We rent benchtop automation to wire-harness workshops, which now seal the wire roots of connector housings by hand. We need a four-axis benchtop glue dispensing robot, with its own silicone feeder on wheels beside it.

1. Volume is 300 sets a year, at a works cost of at most 4,800 euros.
2. It glues five housings per loading, on both sides of their wires, with the bead within 0.5 mm of its place. Each housing has a body of 30 x 11 mm, 14 mm deep, behind a head of 38 x 17 mm. One broad side has a latch window, and the wires leave the head's face.
3. It must also take a second housing, ten at a time, in seats of 24 x 18 mm, 12 mm deep. Changeover takes at most 15 minutes.
4. Travel is at least 270 x 270 mm, and 90 mm in height. Level moves reach 450 mm/s, and turning the work over takes at most 1.2 s.
5. The table carries 10 kg, the glue head's mount 3 kg and the turning axis 1 kg.
6. Leads and hoses aside, the robot stays within 550 x 700 x 850 mm (width, depth, height) through all its travel. The feeder stands on 300 x 450 mm. The set weighs at most 65 kg without glue.
7. Glue comes in 2,600 ml polyethylene cartridges, 128 mm across and 220 mm long, with a 2 mm wall and a central spout of 21.8 x 10 mm underneath. They are changed without tools.
8. The glue system stands 7 bar. Any pressure vessel stays under 50 bar-litres.
9. Supplies are 230 V, at most 450 W, and air at 6 bar. Needles have the 6% Luer fitting of ISO 80369-7.
10. Units travel between customers and get rough handling. Drips must not reach the guides, no lead may fit a wrong socket, and the glue head comes off for cleaning without tools.
11. At a power cut or emergency stop, the head sinks at most 5 mm.

## Design

**What the work asks of the machine**

1. **Load cases.** The vertical slide with its rated 3 kg weighs about 40 N. The table moves 10 kg, and the turning axis 1 kg spread over a bar. The glue vessel sees 7 bar. I plan for about 300 mm of level travel and 100 mm of height, so that a fixture need not sit exactly in the middle.

2. **Gantry over a moving table.** The head moves across and up, and the table moves fore and aft. An arm on one column would leave more room, but a beam held at one end sags 16 times as much under an end load as the same beam does under a middle load on two supports. Two columns of 30 x 100 mm stand outside the base. A peak drive force of 131 N sways them about 0.04 mm over 417 mm of free height, if the joints hold their ends square.

3. **Aluminium extrusions for the frame.** The same sections in steel would weigh 2.9 times as much and break the mass limit. At 300 sets a year, eleven dies replace deep milling from solid. Milling is left for the faces that locate something, such as rail seats, shoulders, motor pilots and the saddle's seat, and for slots, grooves and windows. Dowels bring columns, beam, head and table back to place after a repair. In each pair one dowel has a round hole and the other a slot, so their spacing may scatter.

**Reaching both sides of the wires**

4. **A turning axis that rises 30 degrees.** With a level axis, an upright needle would run parallel to the housing's face and close to it. With an upright axis, the wires would stand in the needle's way. At 30 degrees the head's upper edge, 6 mm up the face from the bead, lies at least 3 mm behind the needle's axis. Half a turn presents the other side at the same place.

5. **Nests that take up the play.** Each acetal nest has 0.2 mm of play at either side. A ball plunger enters the latch window and presses the housing against the upper wall, so the play in height does not add to the bead's error. Five nests at 41 mm pitch sit on a 225 mm bar. A second bar has ten nests and uses the same spindle end, dowel and screws.

6. **Turning torque.** Bar and load, about 1.7 kg over 225 mm, have 1.7 x 0.225² / 12 = 0.007 kg m². A half turn in 1 s needs 0.09 N m. The ten-nest bar is off balance by another 0.09 N m. A stepper through a 2:1 belt gives 1.4 N m. The 12 mm spindle runs in two 6001 bearings, preloaded by a wave washer.

**Speed without costly drives**

7. **Belts, not screws.** At 450 mm/s a screw of 10 mm lead turns at 2,700 rpm, where a stepper has little torque left. A 20-tooth pulley of 3 mm pitch moves 60 mm a turn and needs 450 rpm.

8. **One drive for three axes.** The same 57 mm stepper (with a longer shaft where it carries the brake), pulley, idler, fork, belt clamp and home switch serve all three. The price aim decides this, and decides against servomotors and encoders.

| Axis | Need | Drive gives |
|---|---|---|
| Across | about 7.3 kg moving | 0.7 N m / 9.55 mm = 73 N, or 10 m/s² |
| Fore and aft | about 11 kg moving, with the turning unit counted in the table's 10 kg | 73 N, or 6.5 m/s² |
| Height | 40 N weight | 73 N; 33 N is left to accelerate |
| Turning | about 0.2 N m | 1.4 N m |

9. **Guides.** Each straight axis has two 12 mm profile rails. The level axes have four ball blocks each. The slide has two, which keeps the head short. Its 40 N acts about 67 mm in front of the rails, so each block takes about 1.3 N m.

10. **A brake on the vertical motor.** A power-off brake of 0.6 N m holds 0.6 / 0.00955 = 63 N against 40 N. A spring could balance only one tool weight.

11. **Drips.** The fore-and-aft rails lie under a raised cover. The saddle reaches in beneath its skirts, so a drip runs off outside.

**Glue from cartridge to needle**

12. **The cartridge stands in a pressure tank.** Pressed from inside alone, its 2 mm wall would carry 0.7 x 62 / 2 = 22 MPa, close to what polyethylene bears. In the tank, air surrounds it. The tank holds 4.6 litres above its floor, so 7 bar makes 32 bar-litres. A 32 mm ram with a broad follower keeps the cartridge's piston square.

13. **A lid that opens by hand.** Pressure and ram lift the lid with 13.2 kN, or 6.6 kN at each side. The M8 swing bolt carries 6,600 / 36.6 = 180 MPa, against 640 MPa yield for class 8.8. Its T-handle stands in a recess, so it cannot swing out under load. The open lid carries the follower clear of the bore.

14. **A rod valve that draws back.** An air cylinder pushes a 5 mm rod down 5 mm, and the rod's waist opens the lower seal. The narrowest ring is about 8 mm²; the needle's 0.84 mm bore is 0.55 mm², so the needle meters. On closing, the rod draws back about 25 mm³. Two thumb screws release the valve, and a ring on the cart parks it. For cleaning, a union turned by hand frees it from the glue hose.

**How the pieces are made**

- Frame, covers, saddle and console: 6063 extrusions, sawn and drilled in jigs.
- Decks and walls: laser-cut 6061 plate. Carriage, slide, table and rotary plates: milled 6061, with seats and ribs finished parallel.
- Caps, brackets and hood: laser-cut 5052 sheet, bent where needed. The hood's sides are welded on.
- Idlers, hub, housing, valve body and lid: turned 6061. Rod, outlet, seal washers and spindle: turned 303 stainless.
- Cart and tank: S235 plate, tube and turned pieces, welded and powder coated.
- Bought: motors, drivers, rails, bearings, belts, brake, cable chains, air cylinders, supply, pendant and castors.

**Leads and hoses**

Leads of the across and vertical axes climb inside the hollow left column. Two cable chains serve head and table. The smaller bends at 23 mm, five diameters of the 4.6 mm motor cable. Each pin-out on the motion board has its own kind of plug, and like leads have coded ones, there and at the drivers. The stop button opens a relay that cuts drivers, valve and brake coil. The glue hose and two air tubes arch freely to the head; the lifting cylinder will need a third.

**Assembly and service**

1. Build the bed with its rails, motor, belt, saddle and cover.
2. Add decks, sides, walls and console, then the columns.
3. Wire the floor tray and screw it on from below.
4. Build the beam on the bench, dowel it between the columns, and hang the head on it.
5. Fit the valve, table, rotary unit and chains.
6. Weld and coat the feeder, fit it out, and test it for leaks.

The belts of the three straight axes are tensioned by one screw at each idler fork, and that of the turning axis by shifting its motor in slots.

**Check against the brief**

The model below still lacks three things asked for here, the lifting cylinder, coded sockets at the motors and a counterweight on the ten-nest bar, and they hold up its release.

- Cost: not costed; the parts list has to be priced against the 4,800 euros before release. Shared drive pieces, extrusions and steppers serve it.
- Five housings, both sides: met. Bead within 0.5 mm: to be tested.
- Second housing: ten nests of 24 x 18 mm, 12 mm deep, met. Changeover in 15 minutes: to be tested. The nest bar's two screws lie behind the strip, so five plungers and four screws come first.
- Travel: met, at 302 x 301 x 106 mm between buffers.
- Speed: met by calculation, at 500 mm/s and a half turn in 1 s.
- Loads of 10, 3 and 1 kg: drives and brake suffice by calculation; stiffness to be tested.
- Robot's room: met, at 493 x 631 x 753 mm over the cable chain at its outermost, the solenoid valve at the rear and the pendant plug in front.
- Feeder's floor: met, about 270 x 388 mm.
- Mass: 58 kg estimated; to be weighed.
- Cartridge change without tools: met; five turns of the T-handle free the lid, and the hand valve draws the follower up.
- 7 bar: the swing bolt suffices, and so does the tank's wall, with 0.7 x 73.5 / 6 = 8.6 MPa against 235 MPa yield. Lid, tank floor, hinge, catch, lid screws, welds, glue valve and the glue hose's rating have yet to be worked out; a pressure test at 11 bar follows. Bar-litres: met, at 32.
- 230 V, air and Luer needle: met, with a 230 V supply, a regulator for 0.5 to 7 bar and a 6% cone. 450 W: to be measured; the 24 V supply is rated 350 W.
- Drips: met in layout. Tool-free head: met. The glue hose's clip needs a tool, so a hand-tightened union stands between hose and inlet elbow, and the clip stays on. The hand valve vents the tank before the union is loosened. Plugs: met at the board and the drivers, but not at the motors. On the motion board, leads of different pin-outs have different plugs, but the four driver leads would share one kind, as would the four home switches and the three buttons; so would the four motor cables at their drivers. Each of these leads therefore has a plug coded for its own socket alone. At the board, the plug has one way more than it uses, closed at another place for each lead, and only its own socket lacks the post there. At the drivers, coding keys do the same. The four motors' own sockets are still alike, and only the leads' routes keep them apart, so they need coding too. Rough handling: to be tested.
- Sinking: from standstill about 4 mm estimated with 3 kg; to be tested. On its way down at the drive's full 320 mm/s, the head would run 320 x 0.018 = 6 mm in the 18 ms or so before the brake closes, and further while it brakes. The controller therefore holds its way down to 100 mm/s, and a full descent takes about 0.7 s longer. Even so, the need is missed on the way down without the lifting cylinder named below: with 3 kg, the head runs 1.5 mm in the 15 ms or so that the stop relay takes to open, falls 3.3 mm until the brake closes and runs 6.6 mm more while it brakes, about 11 mm in all. With the cylinder, it runs 100 x 0.033 = 3.3 mm and under 0.5 mm more while it brakes. This is to be tested with the stop button and at a mains cut, where the charge left in the supply drives the head on for a moment.

Some points stay open. Without encoders, lost steps show only at the next homing, so the controller must home the axes before each loading. The brake sits on the motor, so it cannot hold the head if the belt breaks. Besides the brake, an air cylinder at the head's side must pull the slide up with about 50 N, against its 40 N, so that it stays up instead of falling on a hand; a non-return valve must keep its air in when the supply fails. Its fixing has to be worked out. The turning axis has no brake, so at a power cut the ten-nest bar may swing with its 0.09 N m; it needs a counterweight. Two screws hold the tool plate in its lowest setting, and there the needle stops 140 mm above the table, so flat work needs a riser.

design.py (build123d, millimetres) builds the pieces and their assembly, and ends with product, the parts list, where each made piece names the folder of its shop programs. Its other words: bodies: what moves as one, the first standing still; joins: how the copies of a body hold; joints: a tree, each at 0 in the pose drawn; stops: copies that meet at the end of a range; couples: gears, screws, belts and cables; cables: drawn only; order: each copy with the way it comes from, and how far; show: about six seconds of the product at work; beside: lies by the product; slings: cloth or cord fast to two bodies; carries: the load of its use; yearly: how many are made in a year; spec: the ratings, loads, sizes and flows of such a product; drives: what moves each axis; tools: tool points with their payload. Part 1 of 6:

FILE: design.py
"""Four-axis benchtop glue dispensing robot: XYZ gantry, inclined turn-over axis and a 2,600 ml silicone feeder."""
import math

from build123d import *


PX, NX, PY, NY, PZ, NZ = (1, 0, 0), (-1, 0, 0), (0, 1, 0), (0, -1, 0), (0, 0, 1), (0, 0, -1)
ADD, CUT = Mode.ADD, Mode.SUBTRACT
BOTH = (-1, 1)
LEAD_IN, PRESS, BEARING_PRESS, RUN, SLIP = 0.5, 0.02, 0.01, 0.05, 0.1
DOWEL_D, DOWEL_L, DOWEL_PRESSED = 4, 10, 6
DOWEL_HOLE_DEPTH, DOWEL_SLOT_L, DOWEL_SLOT_W = DOWEL_L - DOWEL_PRESSED + 1.5, DOWEL_D + 1, DOWEL_D + 0.03
EDGE_R = 0.4  # the least round on an extrusion's open edges


def sin(degrees):
    return math.sin(math.radians(degrees))


def cos(degrees):
    return math.cos(math.radians(degrees))


def frame(origin=(0, 0, 0), x=PX, z=PZ, on=Plane.XY):
    """A plane whose origin and axes are given in the plane that it stands on."""
    return Plane(on.location * Plane(origin, x_dir=x, z_dir=z).location)


def row(count, pitch, middle=0):
    return [middle + pitch * (k - (count - 1) / 2) for k in range(count)]


def grid(xs, ys, zs):
    return [(x, y, z) for x in xs for y in ys for z in zs]


def both(half, middle=0):
    return [middle - half, middle + half]


# ---------------------------------------------------------------- base
WORLD = Plane.XY
BASE_W, BASE_Z, DECK_Z, BASE_Y0, BASE_Y1 = 425, 20, 135, 14, 506
BASE_L, BASE_H, BASE_MID = BASE_Y1 - BASE_Y0, DECK_Z - BASE_Z, (BASE_Y0 + BASE_Y1) / 2
SIDE_W, DECK_T, WALL_T, FLOOR_T, LEDGE_W, LEDGE_T = 30, 10, 10, 2, 14, 6
SIDE_X = BASE_W / 2 - SIDE_W
BED_L = BASE_L - 0.8  # decks and Y bed end short of the walls, which bear on the sides alone
SLOT_MOUTH, SLOT_LIP, SLOT_ROOM, SLOT_DEPTH, SLOT_NUT_T = 6.4, 2.2, 11, 8.7, 6  # T-slot for M6 slot nuts
SLOT_HEIGHTS, SIDE_PORT_A, SIDE_PORT_HEIGHTS, PORT_D = (23, 103), 8, (34, 88), 4.2
LOOM_D, LOOM_CLEAR_D, LOOM_Y, LOOM_Z = 24, 25, 368, 80  # the long bush snaps into the column and passes the side with play, so their dowels alone locate them
CONSOLE_T, CONSOLE_END_T, CONSOLE_SLOPE = 3, 3, 32
CONSOLE_TOP_Y, NOSE_Y, NOSE_Z, APRON_Y, APRON_Z = -2, -55, 78, -38, 72
CONSOLE_W = BASE_W - 2 * CONSOLE_END_T
NOSE_TOP_Z = DECK_Z - (CONSOLE_TOP_Y - NOSE_Y) * sin(CONSOLE_SLOPE) / cos(CONSOLE_SLOPE)
CONSOLE_PORTS = [(-4, 127.5), (-48.5, 94)]
CONSOLE_RIB_Z, CONSOLE_RIB_W = 123.5, 10
BUTTON_D, STOP_D, BUTTON_XS, BUTTON_DOWN = 19.2, 22.3, row(4, 46.5, 83), 31
ROCKER_X, ROCKER_W, ROCKER_H, SOCKET_X, APRON_MID_Z = 152, 28, 22, -158, 47
POST_PITCH, JACK_H, JACK_D, JACK_PITCH, JACK_HEX, D_FLANGE_T, PLUG_L = 25, 4.8, 2.84, 0.635, 4.75, 1, 43  # DE-9 D-sub with 4-40 UNC jack posts
FOOT_X, FOOT_YS = SIDE_X + 14, both(206, BASE_MID)
FAN_X, FAN_Z, FAN_HOLES, INLET_X, INLET_Z, SOLENOID_X, SOLENOID_Z = 112, 72, 71.5, -120, 90, -65, 62
SUPPLY_AT, BOARD_AT, RELAY_AT, STRIP_AT, EARTH_AT = (-112, 335), (-85, 120), (120, 105), (0, 240), (-30, 400)
BOND_XS, BOND_Z, CONSOLE_BOND_X, SOLENOID_LEAD = (10, -12), 45, -60, (SOLENOID_X + 25, BASE_Y1, SOLENOID_Z + 32)
FUSE_X, FUSE_ZS, FUSE_D, KEY_HOLE_D = -160, (66, 96), 12, 8
DRIVER_X, DRIVER_YS, DRIVER_HOLES = 105, row(4, 48, 246), 112
BOARD_L, BOARD_W, BOARD_T, BOARD_HOLES, STANDOFF_H = 150, 100, 1.6, (140, 90), 8
BOARD_PLUGS = {"pendant": (-48, -44), **{name: (x, -44) for name, x in zip(("start", "reset", "glue"), row(3, 14, 24))}, **{f"{name} driver": (68, y) for name, y in zip("XYZR", row(4, 17))},
               "supply": (-53, 43), "drive rail": (-38, 43), "valve": (-25, 43), "brake": (-12, 43), "fan": (-68, -5), **{f"{name} home": (x, 43) for name, x in zip("XYZR", row(4, 14, 28))}}

# ---------------------------------------------------------------- the three belt tracks, inside
# In a track's plane x runs along the travel toward the motor, y across, and z up from the web.
WEB_T, PAD_H, PAD_IN, PAD_OUT, SHOULDER_H = 6, 13, 19.5, 35.5, 1.5
RAIL_V, RAIL_W, RAIL_H, RAIL_PITCH = 27.5, 12, 8, 25  # MGN12 rail
BLOCK_L, BLOCK_W, BLOCK_H, BLOCK_HOLES, BLOCK_THREAD = 34.7, 27, 13, (15, 20), 3.5  # MGN12C block
BLOCK_TOP, PLATE_T, PLATE_GRIP = PAD_H + BLOCK_H, 8, 5
PLATE_TOP = BLOCK_TOP + PLATE_T
MOTOR_W, MOTOR_L, MOTOR_HOLES, MOTOR_PILOT, MOTOR_SHAFT, MOTOR_FLANGE = 56.4, 56, 47.14, 38.1, 8, 5  # NEMA 23
BELT_PITCH, BELT_W, BELT_T, BELT_Z, PULLEY_TEETH, WHEEL_TEETH = 3, 15, 1.2, 5, 20, 40  # HTD 3M
PULLEY_R, WHEEL_R = (teeth * BELT_PITCH / math.pi / 2 - 0.38 for teeth in (PULLEY_TEETH, WHEEL_TEETH))
BELT_MID, PULLEY_Z, PULLEY_HUB, FLANGE_T = BELT_Z + BELT_W / 2, -3.5, 7.5, 0.75
IDLER_L, IDLER_FLANGE_D, FORK_LEG, FORK_W, FORK_H, FORK_BACK, FORK_THROAT, TAKE_UP = 17, 22, 3.5, 18, 25, 22, 14, 4
TENSION_Z, IDLER_BEARING_W, IDLER_PIN_SEAT, SHIM_T = 17.5, 4, 4.97, 0.5
IDLER_GROOVE_D, IDLER_GROOVE_DEPTH = 2, 1.2  # HTD 3M groove
CLAMP_L, CLAMP_Y0, CLAMP_Y1, CLAMP_SCREWS, CLAMP_LEAD_IN, JAW_T, JAW_H, JAW_SCREWS, JAW_GROOVE = 37, -3.5, 13.5, 28, 0.8, 7.2, 16, 12, 1.2
CLAMP_Z0, CLAMP_ROOF = both(JAW_H / 2, BELT_MID)
CLAMP_SLOT, JAW_MID = (PULLEY_R - JAW_T - RUN, PULLEY_R + BELT_T + RUN), PULLEY_R - (JAW_T + JAW_GROOVE) / 2
FLAG_T, FLAG_ENDS, FLAG_WAY_W, FLAG_WAY_DEPTH, SENSOR_HOLES, SENSOR_BASE_T = 1, (-8, 15), 6, 1.2, 19, 3
SENSOR_V = CLAMP_Y0 - FLAG_T / 2
BUFFER_D, BUFFER_H, BUFFER_V, STOP_PIN_D, STOP_PIN_L, RUNNING_GAP = 14, 20, 28.5, 6, 28, 1


class Track:
    """One linear axis: its plane, the carriage's place, length and blocks, the rails, the faces of the buffers that the carriage meets, and the places of motor, idler and home switch."""

    def __init__(self, name, plane, on, moves, at, length, blocks, rail_middle, rail_length, stops, motor, anchor, sensor):
        self.name, self.plane, self.on, self.moves, self.at, self.blocks = name, plane, on, moves, at, blocks
        self.rail_middle, self.rail_length, self.motor, self.anchor, self.sensor = rail_middle, rail_length, motor, anchor, sensor
        self.idler = anchor + TAKE_UP + FORK_BACK
        self.carriage, self.fork = frame((at, 0, 0), on=plane), frame((self.idler, 0, 0), on=plane)
        self.rail_holes = row(int((rail_length - 10) // RAIL_PITCH) + 1, RAIL_PITCH)
        self.buffers = grid([u + s * BUFFER_D / 2 for s, u in zip(BOTH, stops)], both(BUFFER_V), [PAD_H])
        self.range = [u - s * length / 2 - at for s, u in zip(BOTH, stops)]
        self.flag_way = [(at + travel + end, SENSOR_V, -FLAG_WAY_DEPTH) for travel, end in zip(self.range, FLAG_ENDS)]


# ---------------------------------------------------------------- gantry and head
COLUMN_W, COLUMN_D, COLUMN_Y, COLUMN_WALL, COLUMN_SKIN, COLUMN_BOLTS, CAP_T = 30, 100, 304, 6, 3, 70, 2
BEAM_Z, BEAM_H, BEAM_FLANGE, BEAM_WEB_Y, BEAM_BACK_T = 600, 95, 3.5, 339, 1.5
COLUMN_TOP, COLUMN_MID = BEAM_Z + BEAM_H / 2, COLUMN_Y + COLUMN_D / 2
BEAM_FRONT, BEAM_REAR = BEAM_WEB_Y - COLUMN_Y, BEAM_WEB_Y - COLUMN_Y - COLUMN_D + BEAM_BACK_T
BEAM_PORT_V, BEAM_PORT_WS, BEAM_DOWEL_W, COLUMN_DOWEL_H = 40, (5, -50), -9.5, 12.5
COVER_W, COVER_T, BEAM_COVER_L, BEAM_COVER_FRONT, BEAM_COVER_SCREWS = 70, 2.5, 483, 49, (472, 27)
CARRIAGE_L, CARRIAGE_TOP, RIB_IN, HEAD_BOLTS = 90, 60, 36, (22, 79)
HEAD_X, HEAD_W, HEAD_WALL, HEAD_FRONT, HEAD_U0, HEAD_U1, HEAD_CAP_T = -134, 90, 2.5, 41, -133, 148, 4
HEAD_PORT, HEAD_COVER_FRONT, HEAD_COVER_SCREWS, HEAD_BOSS_H = (39, 5), 53, 26, 12
BOX_U0, BOX_REAR, BOX_PORT_WS, BOX_FLOOR_T = 80, -66, (-14, -54), 2
SLIDE_L, SLIDE_TOP, TOOL_W, TOOL_L, TOOL_T, TOOL_U1, TOOL_HOLES, TOOL_PITCH = 54, 55, 100, 180, 8, 40, 86, 32
BRAKE_D, BRAKE_H, BRAKE_CIRCLE, BRAKE_LEAD, BRIDGE_T, BRIDGE_TOP, BRIDGE_SCREWS, BRIDGE_BORE = 48, 14, 42, (73, 15), 4.5, 26, 24, 16
SHAFT_L, Z_SHAFT_L, SHAFT_FLAT = 24, 45, 3.5

# ---------------------------------------------------------------- table
BED_Z, BED_W, BED_WALL, BED_RIDGE, BED_FLANGE_W = 121, 106, 5, 21, 14
Y_COVER_W, Y_COVER_TOP, Y_COVER_PORT, Y_CAP_T, END_BLOCK_T, Y_CAP_SCREWS = 110, 38, (51.5, 34), 2, 10, (83, 18)
SADDLE_L, SADDLE_SEAT, SADDLE_RIB, SADDLE_TOP = 120, 42.5, (57, 66), 42
TABLE_W, TABLE_L, TABLE_T, TABLE_Y, TABLE_GRID = 184, 200, 8, 150, 20
TABLE_Z = BED_Z + SADDLE_TOP

X = Track("X", frame((0, BEAM_WEB_Y, BEAM_Z), PX, NY), "frame", "head", HEAD_X, CARRIAGE_L, both(25), 0, 390, both(196), 183, -BASE_W / 2, -153)
Y = Track("Y", frame((0, 0, BED_Z), PY, PZ), "frame", "table", 130, SADDLE_L, both(40), 271, 420, (60.5, 481.5), 470, BASE_MID - BED_L / 2 + END_BLOCK_T, 119)
Z = Track("Z", frame((HEAD_X, BEAM_WEB_Y - CARRIAGE_TOP - WEB_T, BEAM_Z), PZ, NY), "head", "slide", 43, SLIDE_L, [0], -5, 145, (-85, 75), 115, HEAD_U0, 59)
TRACKS = (X, Y, Z)

# cable chains: width, height, link pitch, bend radius, x or y of the fixed end, the bend and the moving end
X_CHAIN, X_CHAIN_Y = (36, 18, 20, 42, -160, 57, HEAD_X), 361
Y_CHAIN, Y_CHAIN_X = (26, 14, 17, 23, 430, 88, 156), 109
BRACKET_T, BRACKET_W, DECK_HOLE = 2, 24, (Y_CHAIN_X, Y_CHAIN[4] + 13, DECK_Z)

# ---------------------------------------------------------------- rotary unit
ROTARY_BASE_W, ROTARY_BASE_T, ROTARY_Y0, ROTARY_Y1 = 165, 10, 56, 241
ROTARY_Z = TABLE_Z + TABLE_T + ROTARY_BASE_T
HOOD_W, HOOD_T, HOOD_TOP, CHEEK_T, CHEEK_Y1, FRONT_T, FRONT_CHAMFER = 115, 1.5, 321, 10, 172, 6, 4
HOOD_GAP = 0.3  # room for the hood's welds and powder coat
CHEEK_X = HOOD_W / 2 - HOOD_T - HOOD_GAP - CHEEK_T
R_TILT, SLOPE_Z, SLOPE_UP, SLOPE_T = 30, 266, 32, 8
SLOPE_TOP_Y = ROTARY_Y0 + (HOOD_TOP - HOOD_T - SLOPE_Z) * sin(R_TILT) / cos(R_TILT)
SLOPE = frame((0, ROTARY_Y0 + SLOPE_UP * sin(R_TILT), SLOPE_Z + SLOPE_UP * cos(R_TILT)), PX, (0, -cos(R_TILT), sin(R_TILT)))
HOUSING_D, HOUSING_FLANGE, HOUSING_HOLES, HOUSING_SPIGOT, HOUSING_END = 36, 56, 44, 2, -96
SPINDLE_D, BEARING_D, BEARING_W, BEARING_LIP, WAVE_T = 12, 28, 8, 24, 1  # bearing 6001
R_MOTOR_DOWN, R_PLATE_T, R_SLOT = 47, 6, 1.5
R_BEARINGS = (-SLOPE_T + HOUSING_SPIGOT - WAVE_T - BEARING_W, HOUSING_END + 4)
R_MOTOR = frame((0, -R_MOTOR_DOWN, HOUSING_END + R_PLATE_T), PY, NZ, on=SLOPE)
R_SENSOR_R, R_SENSOR_ANGLE = 34.5, 197
R_SENSOR = frame((R_SENSOR_R * cos(R_SENSOR_ANGLE), R_SENSOR_R * sin(R_SENSOR_ANGLE), 0), (-sin(R_SENSOR_ANGLE), cos(R_SENSOR_ANGLE), 0), on=SLOPE)
BOOT_D, BOOT_DOWN = 3.2, SLOPE_UP + 1.7  # the switch's lead runs down the slope, and in under its edge
BOOT_L = -(BOOT_DOWN + R_SENSOR_R * sin(R_SENSOR_ANGLE)) / cos(R_SENSOR_ANGLE)
HUB_D, HUB_NECK_D, HUB_Z0, HUB_STEP, HUB_Z1, HUB_SCREW_Z, BAR_HOLES = 36, 22, 2, 15, 37, 29, 24
HUB_NOSE_D, HUB_NOSE_Z, HUB_DOWEL_R = 16, R_BEARINGS[0] + BEARING_W, 13
BAR_L, BAR_WALL, BAR_FRONT, BAR_UNDER, NESTS, NEST_PITCH, NEST_H, NEST_FRONT = 225, 8, 78, -18, 5, 41, 18, 70
CONNECTOR_W, CONNECTOR_H, POCKET_DEPTH, POCKET_PLAY, POCKET_R, MOUTH_DEPTH, MOUTH_ANGLE = 30, 11, 15, 0.2, 3.5, 1.5, 30
POCKET_XS, POCKET_YS = both(CONNECTOR_W / 2 + POCKET_PLAY), both(CONNECTOR_H / 2 + POCKET_PLAY, -POCKET_PLAY)  # the upper wall is the datum
PLUNGERS, PLUNGER_L, PLUNGER_BALL, BALL_OUT = grid(row(NESTS, NEST_PITCH), POCKET_YS[:1], [62]), 9, 2.5, 0.7
SPARE_AT, SPARE_W, SPARE_H, SPARE_AXIS, SPARE_POCKET, SPARE_YS = (282, 94, 0), 60, 35, -9, (24, 18, 12), row(10, 21.5)
SPARE_PLUNGERS = grid([SPARE_AXIS - SPARE_POCKET[0] / 2], SPARE_YS, [SPARE_H - SPARE_POCKET[2] / 2])

# ---------------------------------------------------------------- valve, in a plane on its axis at the foot of its body
VALVE = frame((HEAD_X, 186, 454))
HOLDER_BACK, HOLDER_T, HOLDER_W, UPPER_RING, LOWER_RING = 24, 6, 33, (53, 61), (-13, -7)
VALVE_D, VALVE_L, VALVE_BORE, VALVE_PORT_Z, VALVE_SOCKET, ROD_D, VALVE_STROKE = 25, 111, 7, 81, 18, 5, 5
SEAL_D, SEAL_L, SEAL_SPREAD, SEAL_WASHER_T, COLLAR_D = 8, 2.4, 0.15, 1.2, 10  # gland of a spring-energised PTFE rod seal 5 x 8
GLAND_SPIGOT_L = 2  # the flange's spigot stands in the upper gland's bore, so the rod's guide is in line with the seals
UPPER_GLAND, LOWER_GLAND = VALVE_L - GLAND_SPIGOT_L - SEAL_L - SEAL_WASHER_T, VALVE_SOCKET - SEAL_L - 2 * SEAL_WASHER_T
NECK_D, NECK_BORE, NECK_L = 10.6, 13, 2  # for O-ring 10.5 x 1.5
VALVE_FLANGE_W, VALVE_FLANGE_T, POST_L, POST_HOLES, ACTUATOR_L = 34, 6, 25, 24, 29
ACTUATOR_Z = VALVE_L + VALVE_FLANGE_T + POST_L
LUER_Z, NEEDLE_L = LOWER_RING[1] - 4, 31
G4, G4_PITCH, G8, G8_PITCH = 13.16, 1.337, 9.73, 0.907  # G1/4 and G1/8 pipe threads

# ---------------------------------------------------------------- feeder, in planes on the tank's axis at the floor
CART, LID = (frame((-396, 157, 0), (cos(turn), sin(turn), 0)) for turn in (4, -11))
CART_W, CART_Y0, CART_Y1, CART_Z, CART_T, CASTOR_X, CASTOR_YS = 254, -146, 242, 72, 6, 98, (-108, 196)
CART_TOP = CART_Z + CART_T
CASTOR_BOSS, CASTOR_WHEEL = 16, 40  # weld nut under the plate and wheel diameter
HANDLE_TUBE, HANDLE_WALL, HANDLE_X, HANDLE_Y, HANDLE_TOP, CROSS_BAR_Z, REST_Z = 20, 2, 110, 226, 670, 205, 520
CART_VENTS = grid(both(HANDLE_X + 3), [HANDLE_Y + 3], [CART_T])  # vents of the posts
TANK_D, TANK_WALL, TANK_TOP = 159, 6, 397
PACK_Z, TANK_FLOOR_T, REGISTER_D, FLOOR_BOSS, CENTRING = 124, 12, 149, (36, 10), (129, 11, 24)  # the boss: diameter and height; the centring rim: bore, its length, and height
LID_D, LID_T, LID_FLAT, LID_SEAL_R, LID_GROOVE_W, LID_GROOVE = 178, 26, 83, 76.5, 4, 2.3
LID_TOP = TANK_TOP + LID_T
LID_SEAL_FLAT = 0.15  # how far the stretched O-ring flattens on the groove's inner wall
SPOUT_D, SPOUT_L, SPOUT_SEAL_D, SPOUT_GROOVE, NOSE_SEAL_D = 21.8, 10, 26.6, (-7.5, -3.5), 32  # for O-rings 21 x 3 and 26 x 3
PIN_X, PIN_Z, ARM_W, ARM_T, ARM_SCREWS, LUG_T, EAR_T, EAR_GAP = 94, 365, 46, 22, 27, 15, 6, 10
TEE_D, TEE_L, TEE_THREAD, TEE_BAR_D, TEE_BAR_L = 26, 58, 26, 10, 85
TEE_SPIGOT_D, TEE_SPIGOT_L = 16, 2.5
RELIEF_AT, COUPLER_AT, NIPPLE_AT = (14, -52), (54, -14), (40, 26)
CYLINDER_D, CYLINDER_L, CYLINDER_STROKE, FOLLOWER_Z, FOLLOWER_D, FOLLOWER_L, FOLLOWER_THREAD, PACK_D, PACK_L = 38, 290, 215, 348, 100, 45, 22.5, 128, 220
PENDANT = frame((-160, -8, DECK_Z))

# ---------------------------------------------------------------- screws; all are set with medium thread lock, and pipe threads with sealant
PITCH = {3: 0.5, 4: 0.7, 5: 0.8, 6: 1, 8: 1.25, 10: 1.5}
CLEARANCE = {3: 3.4, 4: 4.5, 5: 5.5, 6: 6.6, 8: 9}
COUNTERBORE = {3: 6, 4: 8, 5: 9.5, 6: 11, 8: 14}
STANDARD = {"Cap": "ISO4762", "Button": "ISO7380", "Countersunk": "ISO10642", "Set": "ISO4026"}
TOOTHED = {3: (3.2, 6, 0.4), 4: (4.3, 8, 0.5), 5: (5.3, 9, 0.6)}  # washers that bite through the anodising: bore, outside, thickness


class Screws:
    """Like screws of one joint: the points where their heads or toothed washers bear, the way that the heads face, the thickness that they grip and the depth of their counterbore."""

    sets = []

    def __init__(self, kind, d, length, plane, points, up, grip, body="frame", sunk=0, hole=None, earthing=False):
        self.kind, self.d, self.length, self.grip, self.body, self.sunk, self.hole = kind, d, length, grip, body, sunk, hole or CLEARANCE[d]
        self.piece, self.washer = f"{kind} screw M{d}x{length}", TOOTHED[d][2] if earthing else 0
        first = sum(len(s.places) for s in Screws.sets if s.piece == self.piece)
        first_washer = sum(len(s.washers) for s in Screws.sets if s.d == d)
        self.seats = [plane.location * Plane(p, z_dir=up).location for p in points]
        self.places = [seat * Pos(0, 0, self.washer) for seat in self.seats]
        self.washers = [f"Earthing washer M{d}-{first_washer + k + 1}" for k in range(len(points) * earthing)]
        self.names = [f"{self.piece}-{first + k + 1}" for k in range(len(points))]
        self.way = tuple(Plane(self.places[0]).z_dir)
        Screws.sets.append(self)


for t in TRACKS:
    t.rail_screws = Screws("Cap", 3, 8, t.plane, grid([t.rail_middle + u for u in t.rail_holes], both(RAIL_V), [PAD_H + 3.5]), PZ, 3.5, t.on)
    t.block_screws = Screws("Cap", 3, 8, t.carriage, grid([u for b in t.blocks for u in both(BLOCK_HOLES[0] / 2, b)], [v for r in both(RAIL_V) for v in both(BLOCK_HOLES[1] / 2, r)], [BLOCK_TOP + PLATE_GRIP]), PZ, PLATE_GRIP, t.moves, CARRIAGE_TOP)
    t.motor_screws = Screws("Cap", 4, 12, t.plane, grid(both(MOTOR_HOLES / 2, t.motor), both(MOTOR_HOLES / 2), [-WEB_T - MOTOR_FLANGE]), NZ, MOTOR_FLANGE, t.on)
    t.pulley_screw = Screws("Set", 4, 5, t.plane, [(t.motor + 8.5, 0, PULLEY_Z + PULLEY_HUB / 2)], PX, 0, t.name + " motor")
    t.clamp_screws = Screws("Cap", 3, 10, t.carriage, grid(both(CLAMP_SCREWS / 2), [JAW_MID], [BLOCK_TOP + PLATE_GRIP]), PZ, PLATE_GRIP, t.moves, PLATE_T)
    t.jaw_screws = Screws("Cap", 3, 8, t.carriage, grid(both(JAW_SCREWS / 2), [JAW_MID], [CLAMP_ROOF + 2.2]), PZ, 2.2, t.moves, BLOCK_TOP - CLAMP_ROOF)
    t.flag_screws = Screws("Button", 3, 6, t.carriage, grid([0], [CLAMP_Y0 - FLAG_T], [10, 17]), NY, FLAG_T, t.moves)
    t.sensor_screws = Screws("Button", 3, 8, t.plane, grid(both(SENSOR_HOLES / 2, t.sensor), [SENSOR_V], [-WEB_T - SENSOR_BASE_T]), NZ, SENSOR_BASE_T, t.on)
    t.lock_screw = Screws("Button", 4, 12, t.fork, [(-(FORK_BACK + FORK_THROAT) / 2, 0, -WEB_T - 0.8)], NZ, WEB_T + 0.8, t.on)
X.tension_screw = Screws("Cap", 4, 16, X.plane, [(X.anchor - COLUMN_WALL, 0, TENSION_Z)], NX, COLUMN_WALL + TAKE_UP, sunk=COLUMN_W)
Y.tension_screw = Screws("Cap", 4, 16, Y.plane, [(Y.anchor - 5.5, 0, TENSION_Z)], NX, 5.5 + TAKE_UP, sunk=END_BLOCK_T)
Z.tension_screw = Screws("Cap", 4, 14, Z.plane, [(Z.anchor - HEAD_CAP_T, 0, TENSION_Z)], NX, HEAD_CAP_T + TAKE_UP, "head")

DECK_SCREW_YS, SIDE_PORT_X = row(4, 140, BASE_MID), SIDE_X + SIDE_PORT_A
SIDE_PORT_ZS = [BASE_Z + h for h in SIDE_PORT_HEIGHTS]
LEDGE_SCREWS = Screws("Cap", 4, 12, WORLD, grid(both(SIDE_X - LEDGE_W / 2), DECK_SCREW_YS, [DECK_Z - DECK_T - LEDGE_T]), NZ, LEDGE_T, earthing=True)
BED_SCREWS = Screws("Cap", 4, 12, WORLD, grid(both((BED_W + BED_FLANGE_W) / 2), DECK_SCREW_YS, [DECK_Z - DECK_T - LEDGE_T]), NZ, LEDGE_T, earthing=True)
FRONT_WALL_SCREWS = Screws("Cap", 5, 16, WORLD, grid(both(SIDE_PORT_X), [BASE_Y0 - 4], SIDE_PORT_ZS), NY, 4, sunk=WALL_T, earthing=True)
REAR_WALL_SCREWS = Screws("Cap", 5, 16, WORLD, grid(both(SIDE_PORT_X), [BASE_Y1 + 4], SIDE_PORT_ZS), PY, 4, sunk=WALL_T, earthing=True)
CONSOLE_SCREWS = [Screws("Button", 3, 10, WORLD, [(s * BASE_W / 2, y, z) for y, z in CONSOLE_PORTS + [(BASE_Y0 - WALL_T / 2, z) for z in SIDE_PORT_ZS]], (s, 0, 0), CONSOLE_END_T, earthing=True) for s in BOTH]
FLOOR_SCREWS = Screws("Button", 4, 10, WORLD, grid(both(FOOT_X), row(3, 150, BASE_MID), [BASE_Z - FLOOR_T]), NZ, FLOOR_T)
SUPPLY_SCREWS = Screws("Button", 4, 5, WORLD, grid(both(25, SUPPLY_AT[0]), both(75, SUPPLY_AT[1]), [BASE_Z - FLOOR_T]), NZ, FLOOR_T)  # the supply takes 3 mm of screw at most
DRIVER_SCREWS = Screws("Button", 4, 10, WORLD, grid(both(DRIVER_HOLES / 2, DRIVER_X), DRIVER_YS, [BASE_Z - FLOOR_T]), NZ, FLOOR_T + 3)
RELAY_SCREWS = Screws("Button", 3, 8, WORLD, grid(both(22, RELAY_AT[0]), [RELAY_AT[1]], [BASE_Z - FLOOR_T]), NZ, FLOOR_T + 3)
STRIP_SCREWS = Screws("Button", 3, 8, WORLD, grid([STRIP_AT[0]], both(40, STRIP_AT[1]), [BASE_Z - FLOOR_T]), NZ, FLOOR_T + 3)
EARTH_SCREW = Screws("Button", 4, 12, WORLD, [(*EARTH_AT, BASE_Z - FLOOR_T)], NZ, FLOOR_T + 1.5)
BOND_SCREWS = Screws("Button", 4, 10, WORLD, grid(BOND_XS, [BASE_Y1 - 1.5], [BOND_Z]), NY, 1.5)
CONSOLE_BOND_SCREW = Screws("Button", 4, 6, WORLD, [(CONSOLE_BOND_X, CONSOLE_PORTS[0][0], CONSOLE_RIB_Z - 1.5)], NZ, 1.5)
BOARD_POSTS = grid(both(BOARD_HOLES[0] / 2, BOARD_AT[0]), both(BOARD_HOLES[1] / 2, BOARD_AT[1]), [BASE_Z])
STANDOFF_SCREWS = Screws("Button", 3, 6, WORLD, [(x, y, z - FLOOR_T) for x, y, z in BOARD_POSTS], NZ, FLOOR_T)
BOARD_SCREWS = Screws("Button", 3, 5, WORLD, [(x, y, z + STANDOFF_H + BOARD_T) for x, y, z in BOARD_POSTS], PZ, BOARD_T)
FAN_SCREWS = Screws("Cap", 4, 30, WORLD, grid(both(FAN_HOLES / 2, FAN_X), [BASE_Y1 - 25], both(FAN_HOLES / 2, FAN_Z)), NY, 25)
INLET_SCREWS = Screws("Button", 3, 10, WORLD, grid(both(20, INLET_X), [BASE_Y1 + WALL_T + 3], [INLET_Z]), PY, 3)
SOLENOID_SCREWS = Screws("Cap", 3, 25, WORLD, grid(both(9, SOLENOID_X), [BASE_Y1 + WALL_T + 18], [SOLENOID_Z]), PY, 18)

END_BLOCK_TOP = Y_COVER_TOP - COVER_T
END_BLOCK_SCREWS = Screws("Cap", 4, 20, Y.plane, grid(both((BED_L - END_BLOCK_T) / 2, BASE_MID), both(RAIL_V + 2), [PAD_H + 13]), PZ, 13, sunk=END_BLOCK_TOP)
Y_CAP_POINTS = [(s * v, w) for s in BOTH for v, w in (Y_COVER_PORT, (Y_CAP_SCREWS[0] / 2, Y_CAP_SCREWS[1]))]
Y_CAP_SCREW_SETS = [Screws("Button", 3, 8, Y.plane, [(BASE_MID + s * (BED_L / 2 + Y_CAP_T), v, w) for v, w in Y_CAP_POINTS], (s, 0, 0), Y_CAP_T) for s in BOTH]
TABLE_SCREWS = Screws("Cap", 4, 12, Y.carriage, grid(both(50), both(sum(SADDLE_RIB) / 2), [SADDLE_TOP + 3.5]), PZ, 3.5, "table", TABLE_T)
Y_CHAIN_SCREWS = Screws("Button", 3, 8, WORLD, grid(both(5, Y_CHAIN_X), [Y_CHAIN[4] - 7], [DECK_Z + 2]), PZ, 2)

COLUMN_BOLT_SETS = [Screws("Cap", 6, 14, WORLD, grid([s * (BASE_W / 2 + COLUMN_WALL)], both(COLUMN_BOLTS / 2, COLUMN_MID), [BASE_Z + h for h in SLOT_HEIGHTS]), (s, 0, 0), COLUMN_WALL, sunk=COLUMN_W) for s in BOTH]
BEAM_SCREW_SETS = [Screws("Cap", 5, 16, X.plane, grid([s * (BASE_W / 2 + COLUMN_WALL)], both(BEAM_PORT_V), BEAM_PORT_WS), (s, 0, 0), COLUMN_WALL, sunk=COLUMN_W) for s in BOTH]
COLUMN_CAP_SCREWS = Screws("Button", 3, 8, WORLD, grid(both((BASE_W + COLUMN_W) / 2), both((COLUMN_D - COLUMN_WALL) / 2, COLUMN_MID), [COLUMN_TOP + CAP_T]), PZ, CAP_T)
BEAM_COVER_SCREW_SET = Screws("Button", 4, 20, X.plane, grid(both(BEAM_COVER_SCREWS[0] / 2), both(BEAM_COVER_SCREWS[1] / 2), [BEAM_COVER_FRONT]), PZ, BEAM_COVER_FRONT - BEAM_FRONT)
BEAM_BACK_SCREWS = Screws("Button", 3, 6, X.plane, grid(row(3, 180), both(BEAM_PORT_V), [BEAM_REAR - BEAM_BACK_T]), NZ, BEAM_BACK_T)
X_CHAIN_SCREWS = Screws("Button", 3, 6, WORLD, grid([X_CHAIN[4] + 7], both(10, X_CHAIN_Y), [COLUMN_TOP + 2]), PZ, 2)

HEAD_SCREWS = Screws("Cap", 4, 16, Z.plane, grid(both(HEAD_BOLTS[1] / 2), both(HEAD_BOLTS[0] / 2), [0]), PZ, WEB_T, "head")
HEAD_TOP_SCREWS = Screws("Countersunk", 3, 12, Z.plane, grid([HEAD_U1 + HEAD_CAP_T], both(HEAD_PORT[0]), [HEAD_PORT[1], *BOX_PORT_WS]), PX, HEAD_CAP_T, "head")
HEAD_FOOT_SCREWS = Screws("Countersunk", 3, 12, Z.plane, grid([HEAD_U0 - HEAD_CAP_T], both(HEAD_PORT[0]), [HEAD_PORT[1]]), NX, HEAD_CAP_T, "head")
HEAD_COVER_SCREW_SET = Screws("Countersunk", 3, 12, Z.plane, grid([HEAD_U0 + 8, HEAD_U1 - 8], both(HEAD_COVER_SCREWS / 2), [HEAD_COVER_FRONT]), PZ, COVER_T, "head")
BOX_FLOOR_SCREWS = Screws("Button", 3, 8, Z.plane, grid([BOX_U0 - BOX_FLOOR_T], both(HEAD_PORT[0]), BOX_PORT_WS), NX, BOX_FLOOR_T, "head")
X_CHAIN_TOP = COLUMN_TOP + X_CHAIN[1] + 2 * X_CHAIN[3]
BOX_REAR_Y = Z.plane.origin.Y - BOX_REAR
X_BRACKET_SCREWS = Screws("Button", 3, 5, WORLD, grid(both(7, HEAD_X + BRACKET_W / 2), [BOX_REAR_Y + BRACKET_T], [X_CHAIN_TOP - 28]), PY, BRACKET_T, "head")
X_CHAIN_END_SCREWS = Screws("Button", 3, 8, WORLD, grid([X_CHAIN[6] + 7], both(10, X_CHAIN_Y), [X_CHAIN_TOP + BRACKET_T]), PZ, BRACKET_T + 2, "head")
TOOL_US = [Z.at - TOOL_PITCH * (k + 0.5) for k in range(4)]
TOOL_SCREWS = Screws("Cap", 5, 12, Z.plane, grid(TOOL_US[:1], both(TOOL_HOLES / 2), [SLIDE_TOP + 3]), PZ, 3, "slide", TOOL_T)
BRAKE = frame((Z.motor, 0, BRIDGE_TOP), on=Z.plane)
BRIDGE_SCREW_SET = Screws("Cap", 4, 20, BRAKE, grid(both(BRIDGE_SCREWS / 2), both(BUFFER_V), [0]), PZ, BRIDGE_TOP - PAD_H, "head")
BRAKE_SCREWS = Screws("Cap", 3, 20, BRAKE, [(BRAKE_CIRCLE / 2 * cos(a), BRAKE_CIRCLE / 2 * sin(a), BRAKE_H) for a in (60, 180, 300)], PZ, BRAKE_H, "head")

HOLDER_SCREWS = Screws("Countersunk", 4, 12, VALVE, grid([0], [HOLDER_BACK - HOLDER_T], [16, 40]), NY, HOLDER_T, "slide")
VALVE_FLANGE_SCREWS = Screws("Cap", 3, 12, VALVE, grid(both(8.5), [0], [VALVE_L + VALVE_FLANGE_T]), PZ, VALVE_FLANGE_T, "slide")
ACTUATOR_SCREWS = Screws("Cap", 4, 55, VALVE, grid(both(POST_HOLES / 2), both(POST_HOLES / 2), [ACTUATOR_Z + ACTUATOR_L - 4.5]), PZ, ACTUATOR_L + POST_L - 4.5, "slide", 5)

CHEEK_MID = CHEEK_X + CHEEK_T / 2
ROTARY_SCREWS = Screws("Cap", 4, 12, WORLD, grid(both(73), [63, 120, 234], [ROTARY_Z - 4.5]), PZ, ROTARY_BASE_T - 4.5, "table", ROTARY_BASE_T)
CHEEK_SCREWS = Screws("Cap", 4, 12, WORLD, grid(both(CHEEK_MID), [80, 160], [ROTARY_Z - 5]), NZ, 5, "table", ROTARY_BASE_T)
FRONT_SCREWS = Screws("Cap", 3, 12, WORLD, grid(both(35), [ROTARY_Y0 + FRONT_T / 2], [ROTARY_Z - 6]), NZ, 6, "table", ROTARY_BASE_T)
SLOPE_SCREW_SETS = [Screws("Cap", 3, 12, SLOPE, grid([s * (CHEEK_X + 6)], both(17), [-SLOPE_T / 2]), (s, 0, 0), 6, "table", CHEEK_T) for s in BOTH]
R_PLATE_SCREW_SETS = [Screws("Cap", 3, 12, SLOPE, grid([s * (CHEEK_X + 6)], [-50, 14], [HOUSING_END + R_PLATE_T / 2]), (s, 0, 0), 6, "table", CHEEK_T) for s in BOTH]
HOOD_SCREW_POINTS, HOOD_LOCK_POINT = [(ROTARY_Y0 + FRONT_T / 2, 189), (140, 189), (143, 311)], (69, 262)
HOOD_SCREW_SETS = [Screws("Button", 3, 6, WORLD, [(s * HOOD_W / 2, y, z) for y, z in HOOD_SCREW_POINTS], (s, 0, 0), HOOD_T + HOOD_GAP, "table") for s in BOTH]
HOOD_LOCK_SETS = [Screws("Cap", 5, 10, WORLD, [(s * HOOD_W / 2, *HOOD_LOCK_POINT)], (s, 0, 0), HOOD_T + HOOD_GAP, "table") for s in BOTH]
HOUSING_SCREWS = Screws("Countersunk", 4, 16, SLOPE, grid(both(HOUSING_HOLES / 2), both(HOUSING_HOLES / 2), [0]), PZ, SLOPE_T, "table")
R_MOTOR_SCREWS = Screws("Cap", 4, 16, R_MOTOR, grid(both(MOTOR_HOLES / 2), both(MOTOR_HOLES / 2), [-MOTOR_FLANGE]), NZ, MOTOR_FLANGE + R_PLATE_T, "table")
R_PULLEY_SCREW = Screws("Set", 4, 5, R_MOTOR, [(8.5, 0, R_PLATE_T + PULLEY_Z + PULLEY_HUB / 2)], PX, 0, "R motor")
WHEEL_Z = HOUSING_END - PULLEY_Z - PULLEY_HUB - IDLER_L - 8
WHEEL_SCREW = Screws("Set", 4, 8, SLOPE, [(0, SPINDLE_D / 2 - 1 + 8, WHEEL_Z + 4)], PY, 0, "bar")
HUB_SCREW = Screws("Set", 5, 12, SLOPE, [(0, SPINDLE_D / 2 - 1 + 12, HUB_SCREW_Z)], PY, 0, "bar")
R_SENSOR_SCREWS = Screws("Button", 3, 8, R_SENSOR, grid(both(SENSOR_HOLES / 2), [0], [SENSOR_BASE_T]), PZ, SENSOR_BASE_T, "table")
R_FLAG_SCREWS = Screws("Button", 3, 6, SLOPE, grid([0], both(14.5), [HUB_STEP - FLAG_T]), NZ, FLAG_T, "bar")
BAR_SCREWS = Screws("Cap", 4, 10, SLOPE, grid(both(BAR_HOLES / 2), [0], [HUB_Z1 + 3.5]), PZ, 3.5, "bar", BAR_WALL)
NEST_SCREWS = Screws("Countersunk", 4, 16, SLOPE, grid(row(4, NEST_PITCH), [BAR_UNDER + 4], [60]), NY, 5, "bar")
Y_CHAIN_TOP = DECK_Z + Y_CHAIN[1] + 2 * Y_CHAIN[3]
Y_BRACKET_SCREWS = Screws("Button", 3, 8, WORLD, grid([70], both(7, Y_CHAIN[6] - BRACKET_W / 2), [ROTARY_Z + BRACKET_T]), PZ, BRACKET_T, "table")
Y_CHAIN_END_SCREWS = Screws("Button", 3, 8, WORLD, grid(both(5, Y_CHAIN_X), [Y_CHAIN[6] - 7], [Y_CHAIN_TOP + BRACKET_T]), PZ, BRACKET_T + 2, "table")

ARM_SCREW_SET = Screws("Cap", 8, 35, LID, grid([LID_FLAT + ARM_T], both(ARM_SCREWS / 2), [LID_TOP - 11]), PX, ARM_T, "lid")
CATCH_SCREWS = Screws("Cap", 8, 25, LID, grid([-LID_FLAT - 12], both(ARM_SCREWS / 2), [LID_TOP - 11]), NX, 12, "lid", ARM_T, 8.2)
ARM_SET_SCREWS = Screws("Cap", 4, 16, LID, grid([LID_FLAT + ARM_T / 2], both(ARM_SCREWS / 2), [LID_TOP + 9]), PZ, 9, "lid")  # they bear on the arm's bolts and set the lid down on its rim
HINGE_BOLT = Screws("Cap", 8, 60, LID, [(PIN_X, -ARM_W / 2, PIN_Z)], NY, ARM_W, "lid")
SWING_BOLT = Screws("Cap", 8, 35, LID, [(-PIN_X, -EAR_GAP / 2 - EAR_T, PIN_Z)], NY, EAR_GAP + 2 * EAR_T)
HAND_VALVE_X, FILTER_X = 86, -62
HAND_VALVE_SCREWS = Screws("Cap", 4, 35, CART, grid(both(9, HAND_VALVE_X), [HANDLE_Y - HANDLE_TUBE / 2 - 22], [CROSS_BAR_Z]), NY, 22 + CART_T)
FILTER_SCREWS = Screws("Cap", 4, 14, CART, grid(both(27, FILTER_X), [HANDLE_Y - HANDLE_TUBE / 2 - 3], [CROSS_BAR_Z]), NY, 3 + CART_T)


class Dowels:
    """Pins that locate one piece on another: the points where they cross the joint, and the way in which they stand out of the piece that they are pressed in"""

    sets = []

    def __init__(self, host, plane, points, out, body="frame"):
        first = sum(len(s.names) for s in Dowels.sets)
        self.host, self.body, self.seats = host, body, [plane.location * Plane(p, z_dir=out).location for p in points]
        self.names, self.way = [f"Dowel-{first + k + 1}" for k in range(len(points))], tuple(Plane(self.seats[0]).z_dir)
        Dowels.sets.append(self)


def crosswise(x, y, z, middle=0):
    return [(s * x, middle + s * y, z) for s in BOTH]


COLUMN_DOWELS = {s: Dowels(host, WORLD, grid([s * BASE_W / 2], both(COLUMN_BOLTS / 2, COLUMN_MID), [BASE_Z + COLUMN_DOWEL_H]), (s, 0, 0)) for s, host in zip(BOTH, ("Left side", "Right side"))}
HEAD_DOWELS = Dowels("Head body", Z.plane, crosswise(HEAD_BOLTS[1] / 2, X.blocks[1], -WEB_T), NZ, "head")
TABLE_DOWELS = Dowels("Table", Y.carriage, crosswise(35, sum(SADDLE_RIB) / 2, SADDLE_TOP), NZ, "table")
ROTARY_DOWELS = Dowels("Rotary base", WORLD, crosswise(73, 60, TABLE_Z + TABLE_T, TABLE_Y), NZ, "table")
HUB_DOWEL = Dowels("Hub", SLOPE, [(0, -HUB_DOWEL_R, HUB_Z1)], PZ, "bar")


# ---------------------------------------------------------------- features, for use inside a BuildPart
def outline(points, plane=Plane.XY, voids=(), ports=()):
    """A sketch through points (x, y) or (x, y, corner radius), less voids of the same form and round ports (x, y, d)."""
    with BuildSketch(plane) as sketch:
        for loop, mode in ((points, ADD), *((void, CUT) for void in voids)):
            face = Face(Wire.make_polygon([p[:2] for p in loop]))
            for radius in {p[2] for p in loop if len(p) > 2}:
                face = face.fillet_2d(radius, [v for v in face.vertices() if any(p[2:] == (radius,) and math.dist(p[:2], (v.X, v.Y)) < 1e-6 for p in loop)])
            add(face if face.normal_at().Z > 0 else -face, mode=mode)
        for x, y, d in ports:
            with Locations((x, y)):
                Circle(d / 2, mode=CUT)
    return sketch.sketch


def mirrored(half):
    """A whole outline from its half at positive x."""
    return [*half, *((-p[0], *p[1:]) for p in reversed(half))]


def rectangle(x0, x1, y0, y1, radius=0):
    return [(x, y, radius) if radius else (x, y) for x, y in ((x0, y0), (x1, y0), (x1, y1), (x0, y1))]


def block(x0, x1, y0, y1, z0, z1, mode=ADD, radius=0, plane=Plane.XY):
    """A box between its faces, with rounded upright edges."""
    extrude(outline(rectangle(x0, x1, y0, y1, radius), plane.offset(z0)), z1 - z0, dir=plane.z_dir, mode=mode)


def pins(d, length, points, way=PZ, mode=ADD):
    """Cylinders that start at the points and run that way."""
    with Locations(*(Plane(p, z_dir=way).location for p in points)):
        Cylinder(d / 2, length, align=(Align.CENTER, Align.CENTER, Align.MIN), mode=mode)


def holes(d, depth, points, way=NZ):
    pins(d, depth, points, way, CUT)


def hexagon(across, length, at=(0, 0, 0), way=PZ, mode=ADD):
    corners = [(across / 2 / cos(30) * cos(60 * k), across / 2 / cos(30) * sin(60 * k)) for k in range(6)]
    extrude(outline(corners, Plane(at, z_dir=way)), length, dir=way, mode=mode)


def turned(profile, plane=Plane.XY, mode=ADD):
    """A profile of (radius, z) revolved about the plane's z."""
    revolve(outline(profile, frame(z=NY, on=plane)), Axis(plane.origin, plane.z_dir), mode=mode)


def lead_in(d, at, way):
    """The chamfer at the mouth of a bore that runs that way."""
    turned([(0, 0), (d / 2 + LEAD_IN, 0), (d / 2, LEAD_IN), (0, LEAD_IN)], Plane(at, z_dir=way), CUT)


def threaded(d, depth, points, way=NZ, pitch=None):
    """Blind tapped holes: the thread, and the core hole under it."""
    pitch = pitch or PITCH[d]
    holes(d, depth, points, way)
    holes(round(d - pitch, 1), round(depth + 1.5 * pitch + 0.2, 1), points, way)


def seen_from(plane, screws, down=0):
    """The points so far down the screws' shanks, and the way that the shanks point, in a piece's plane."""
    heads = [Plane(plane.location.inverse() * place) for place in screws.seats]
    return [head.origin - head.z_dir * down for head in heads], -heads[0].z_dir


def through(plane, *sets):
    """Clearance holes, with their counterbores or countersinks."""
    for s in sets:
        holes(s.hole, s.grip, *seen_from(plane, s))
        if s.sunk:
            holes(COUNTERBORE[s.d], s.sunk, *seen_from(plane, s, -s.sunk))
        if s.kind == "Countersunk":
            points, way = seen_from(plane, s)
            for p in points:
                turned([(0, 0), (1.12 * s.d, 0), (0, 1.12 * s.d)], Plane(p, z_dir=way), CUT)


def tapped(plane, *sets, wall=0):
    """The screws' tapped holes: blind, or right through a wall."""
    for s in sets:
        if wall:
            holes(s.d, wall, *seen_from(plane, s, s.grip))
        else:
            threaded(s.d, round(s.length - s.washer - s.grip + 1.5 * PITCH[s.d] + 0.1, 1), *seen_from(plane, s, s.grip))


def dowel_seats(plane, pins_of, depth=DOWEL_PRESSED + 0.8):
    """The reamed holes that dowels are pressed in."""
    holes(DOWEL_D - PRESS, depth, *seen_from(plane, pins_of))


def dowel_holes(plane, pins_of):
    """The reamed holes that slip over dowels."""
    points, way = seen_from(plane, pins_of)
    holes(DOWEL_D, DOWEL_HOLE_DEPTH, points, -way)


def dowel_slot(first, second, way, depth):
    """The second dowel of a pair lies in a slot that points at the first, so their distance may scatter"""
    with BuildSketch(Plane(second, x_dir=second - first, z_dir=way)) as slot:
        SlotOverall(DOWEL_SLOT_L, DOWEL_SLOT_W)
    extrude(slot.sketch, depth, dir=way, mode=CUT)


def dowel_hole_and_slot(plane, pins_of, depth=DOWEL_HOLE_DEPTH):
    """A reamed hole locates the piece on one dowel, and a slot clocks it on the other."""
    (first, second), way = seen_from(plane, pins_of)
    holes(DOWEL_D, depth, [first], -way)
    dowel_slot(first, second, -way, depth)

def pocket(x0, x1, y0, y1, top, depth):
    """A nest for a connector, with a tapered mouth."""
    block(x0, x1, y0, y1, top - depth, top, CUT, POCKET_R)
    extrude(outline(rectangle(x0, x1, y0, y1, POCKET_R), Plane.XY.offset(top - MOUTH_DEPTH)), MOUTH_DEPTH, dir=PZ, taper=-MOUTH_ANGLE, mode=CUT)


def bent_strip(points, t):
    """The section of a sheet bent at right angles to an inside radius of t; the points are its left face."""
    ways = [(Vector(b) - Vector(a)).normalized() for a, b in zip(points, points[1:])]
    left, right = [], []
    for k, p in enumerate(points):
        before, after = ways[max(k - 1, 0)], ways[min(k, len(ways) - 1)]
        turn = round(before.cross(after).Z)
        side = before + after if turn else after
        q = (p[0] + t * side.Y, p[1] - t * side.X)
        left.append((*p, t if turn > 0 else 2 * t) if turn else p)
        right.append((*q, 2 * t if turn > 0 else t) if turn else q)
    return left + right[::-1]


# ================================================================ base
SIDE = {s: frame((s * SIDE_X, BASE_MID, BASE_Z)) for s in BOTH}
DECK = {s: frame((s * (SIDE_X + BED_W / 2) / 2, BASE_MID, DECK_Z)) for s in BOTH}
FRONT_WALL, REAR_WALL = frame((0, BASE_Y0, BASE_Z), PX, NY), frame((0, BASE_Y1 + WALL_T, BASE_Z), PX, NY)
CONSOLE = frame((0, 0, DECK_Z))
BUTTONS = frame((0, CONSOLE_TOP_Y - BUTTON_DOWN * cos(CONSOLE_SLOPE), DECK_Z - BUTTON_DOWN * sin(CONSOLE_SLOPE)), PX, (0, -sin(CONSOLE_SLOPE), cos(CONSOLE_SLOPE)))
APRON = frame((0, APRON_Y, APRON_MID_Z), PX, NY)
FLOOR = frame((0, 0, BASE_Z - FLOOR_T))


def t_slot(at, along, inward):
    steps = [(-SLOT_MOUTH, 0), (-SLOT_MOUTH, SLOT_LIP), (-SLOT_ROOM, SLOT_LIP), (-SLOT_ROOM, SLOT_DEPTH)]
    return [tuple(at[k] + along[k] * w / 2 + inward[k] * d for k in (0, 1)) for w, d in mirrored(steps)]


def side_section(hand):
    ledge = BASE_H - DECK_T
    skin = [(0, 0), (SIDE_W, 0, 1), *(p for h in SLOT_HEIGHTS for p in t_slot((SIDE_W, h), (0, 1), (-1, 0))), (SIDE_W, BASE_H, 1.5),
            *t_slot((13.5, BASE_H), (-1, 0), (0, -1)), (0, BASE_H), (0, ledge), (-LEDGE_W, ledge), (-LEDGE_W, ledge - LEDGE_T, 1), (0, ledge - LEDGE_T, 1)]
    bosses = [p for h in reversed(SIDE_PORT_HEIGHTS) for p in ((3, h + 5, 1), (13, h + 5, 3), (13, h - 5, 3), (3, h - 5, 1))]
    void = [(3, 9, 1), (18.8, 9, 0.5), (18.8, 31, 1), (27, 31, 1), (27, 95, 1), (18.8, 95, 1), (18.8, 104, 1), (3, 104, 1), *bosses]
    skin, void = ([(hand * p[0], *p[1:]) for p in loop] for loop in (skin, void))
    return outline(skin, Plane.XZ, [void], [(hand * SIDE_PORT_A, h, PORT_D) for h in SIDE_PORT_HEIGHTS])


def base_side(hand):
    with BuildPart() as part:
        extrude(side_section(hand), BASE_L / 2, both=True)
        through(SIDE[hand], LEDGE_SCREWS)
        tapped(SIDE[hand], FRONT_WALL_SCREWS, REAR_WALL_SCREWS, wall=13)
        tapped(SIDE[hand], FLOOR_SCREWS, wall=9)
        dowel_seats(SIDE[hand], COLUMN_DOWELS[hand])
        holes(8, 9, grid([hand * (FOOT_X - SIDE_X)], [y - BASE_MID for y in FOOT_YS], [0]), PZ)
        if hand < 0:
            holes(LOOM_CLEAR_D, SIDE_W, [(0, LOOM_Y - BASE_MID, LOOM_Z - BASE_Z)], NX)
    return part.part


def make_left_side():
    return base_side(-1)


def make_right_side():
    return base_side(1)


def deck(hand):
    with BuildPart() as part:
        block(*both((SIDE_X - BED_W / 2) / 2 - 0.1), *both(BED_L / 2), -DECK_T, 0)
        tapped(DECK[hand], LEDGE_SCREWS, BED_SCREWS)
        if hand > 0:
            tapped(DECK[hand], Y_CHAIN_SCREWS, wall=DECK_T)
            holes(16, DECK_T, [DECK[hand].to_local_coords(Vector(DECK_HOLE))])
    return part.part


def make_left_deck():
    return deck(-1)


def make_right_deck():
    return deck(1)


def make_front_wall():
    """Ties the sides together behind the console"""
    with BuildPart() as part:
        block(*both(CONSOLE_W / 2), 0, BASE_H - CONSOLE_T - 0.5, 0, WALL_T)
        for x0, x1 in ((-178, -30), (-5, 178)):
            block(x0, x1, 12, 98, 0, WALL_T, CUT, 10)
        through(FRONT_WALL, FRONT_WALL_SCREWS)
        tapped(FRONT_WALL, *CONSOLE_SCREWS)
    return part.part


def make_rear_wall():
    """Carries fan, mains inlet, the two 24 V fuses and the solenoid valve"""
    with BuildPart() as part:
        block(*both(BASE_W / 2), 0, BASE_H, 0, WALL_T)
        for x in row(4, 20, FAN_X):
            block(*both(5, x), *both(28, FAN_Z - BASE_Z), 0, WALL_T, CUT, 4)
        block(*both(14.5, INLET_X), *both(16.5, INLET_Z - BASE_Z), 0, WALL_T, CUT, 3.2)
        holes(6, WALL_T, [REAR_WALL.to_local_coords(Vector(SOLENOID_LEAD))])
        holes(FUSE_D + 0.2, WALL_T, grid([FUSE_X], [z - BASE_Z for z in FUSE_ZS], [WALL_T]))
        through(REAR_WALL, REAR_WALL_SCREWS)
        tapped(REAR_WALL, FAN_SCREWS, INLET_SCREWS, SOLENOID_SCREWS, BOND_SCREWS, wall=WALL_T)
    return part.part


CONSOLE_FACE = [(BASE_Y0, DECK_Z), (CONSOLE_TOP_Y, DECK_Z, 8), (NOSE_Y, NOSE_TOP_Z, 8), (NOSE_Y, NOSE_Z, 6)]
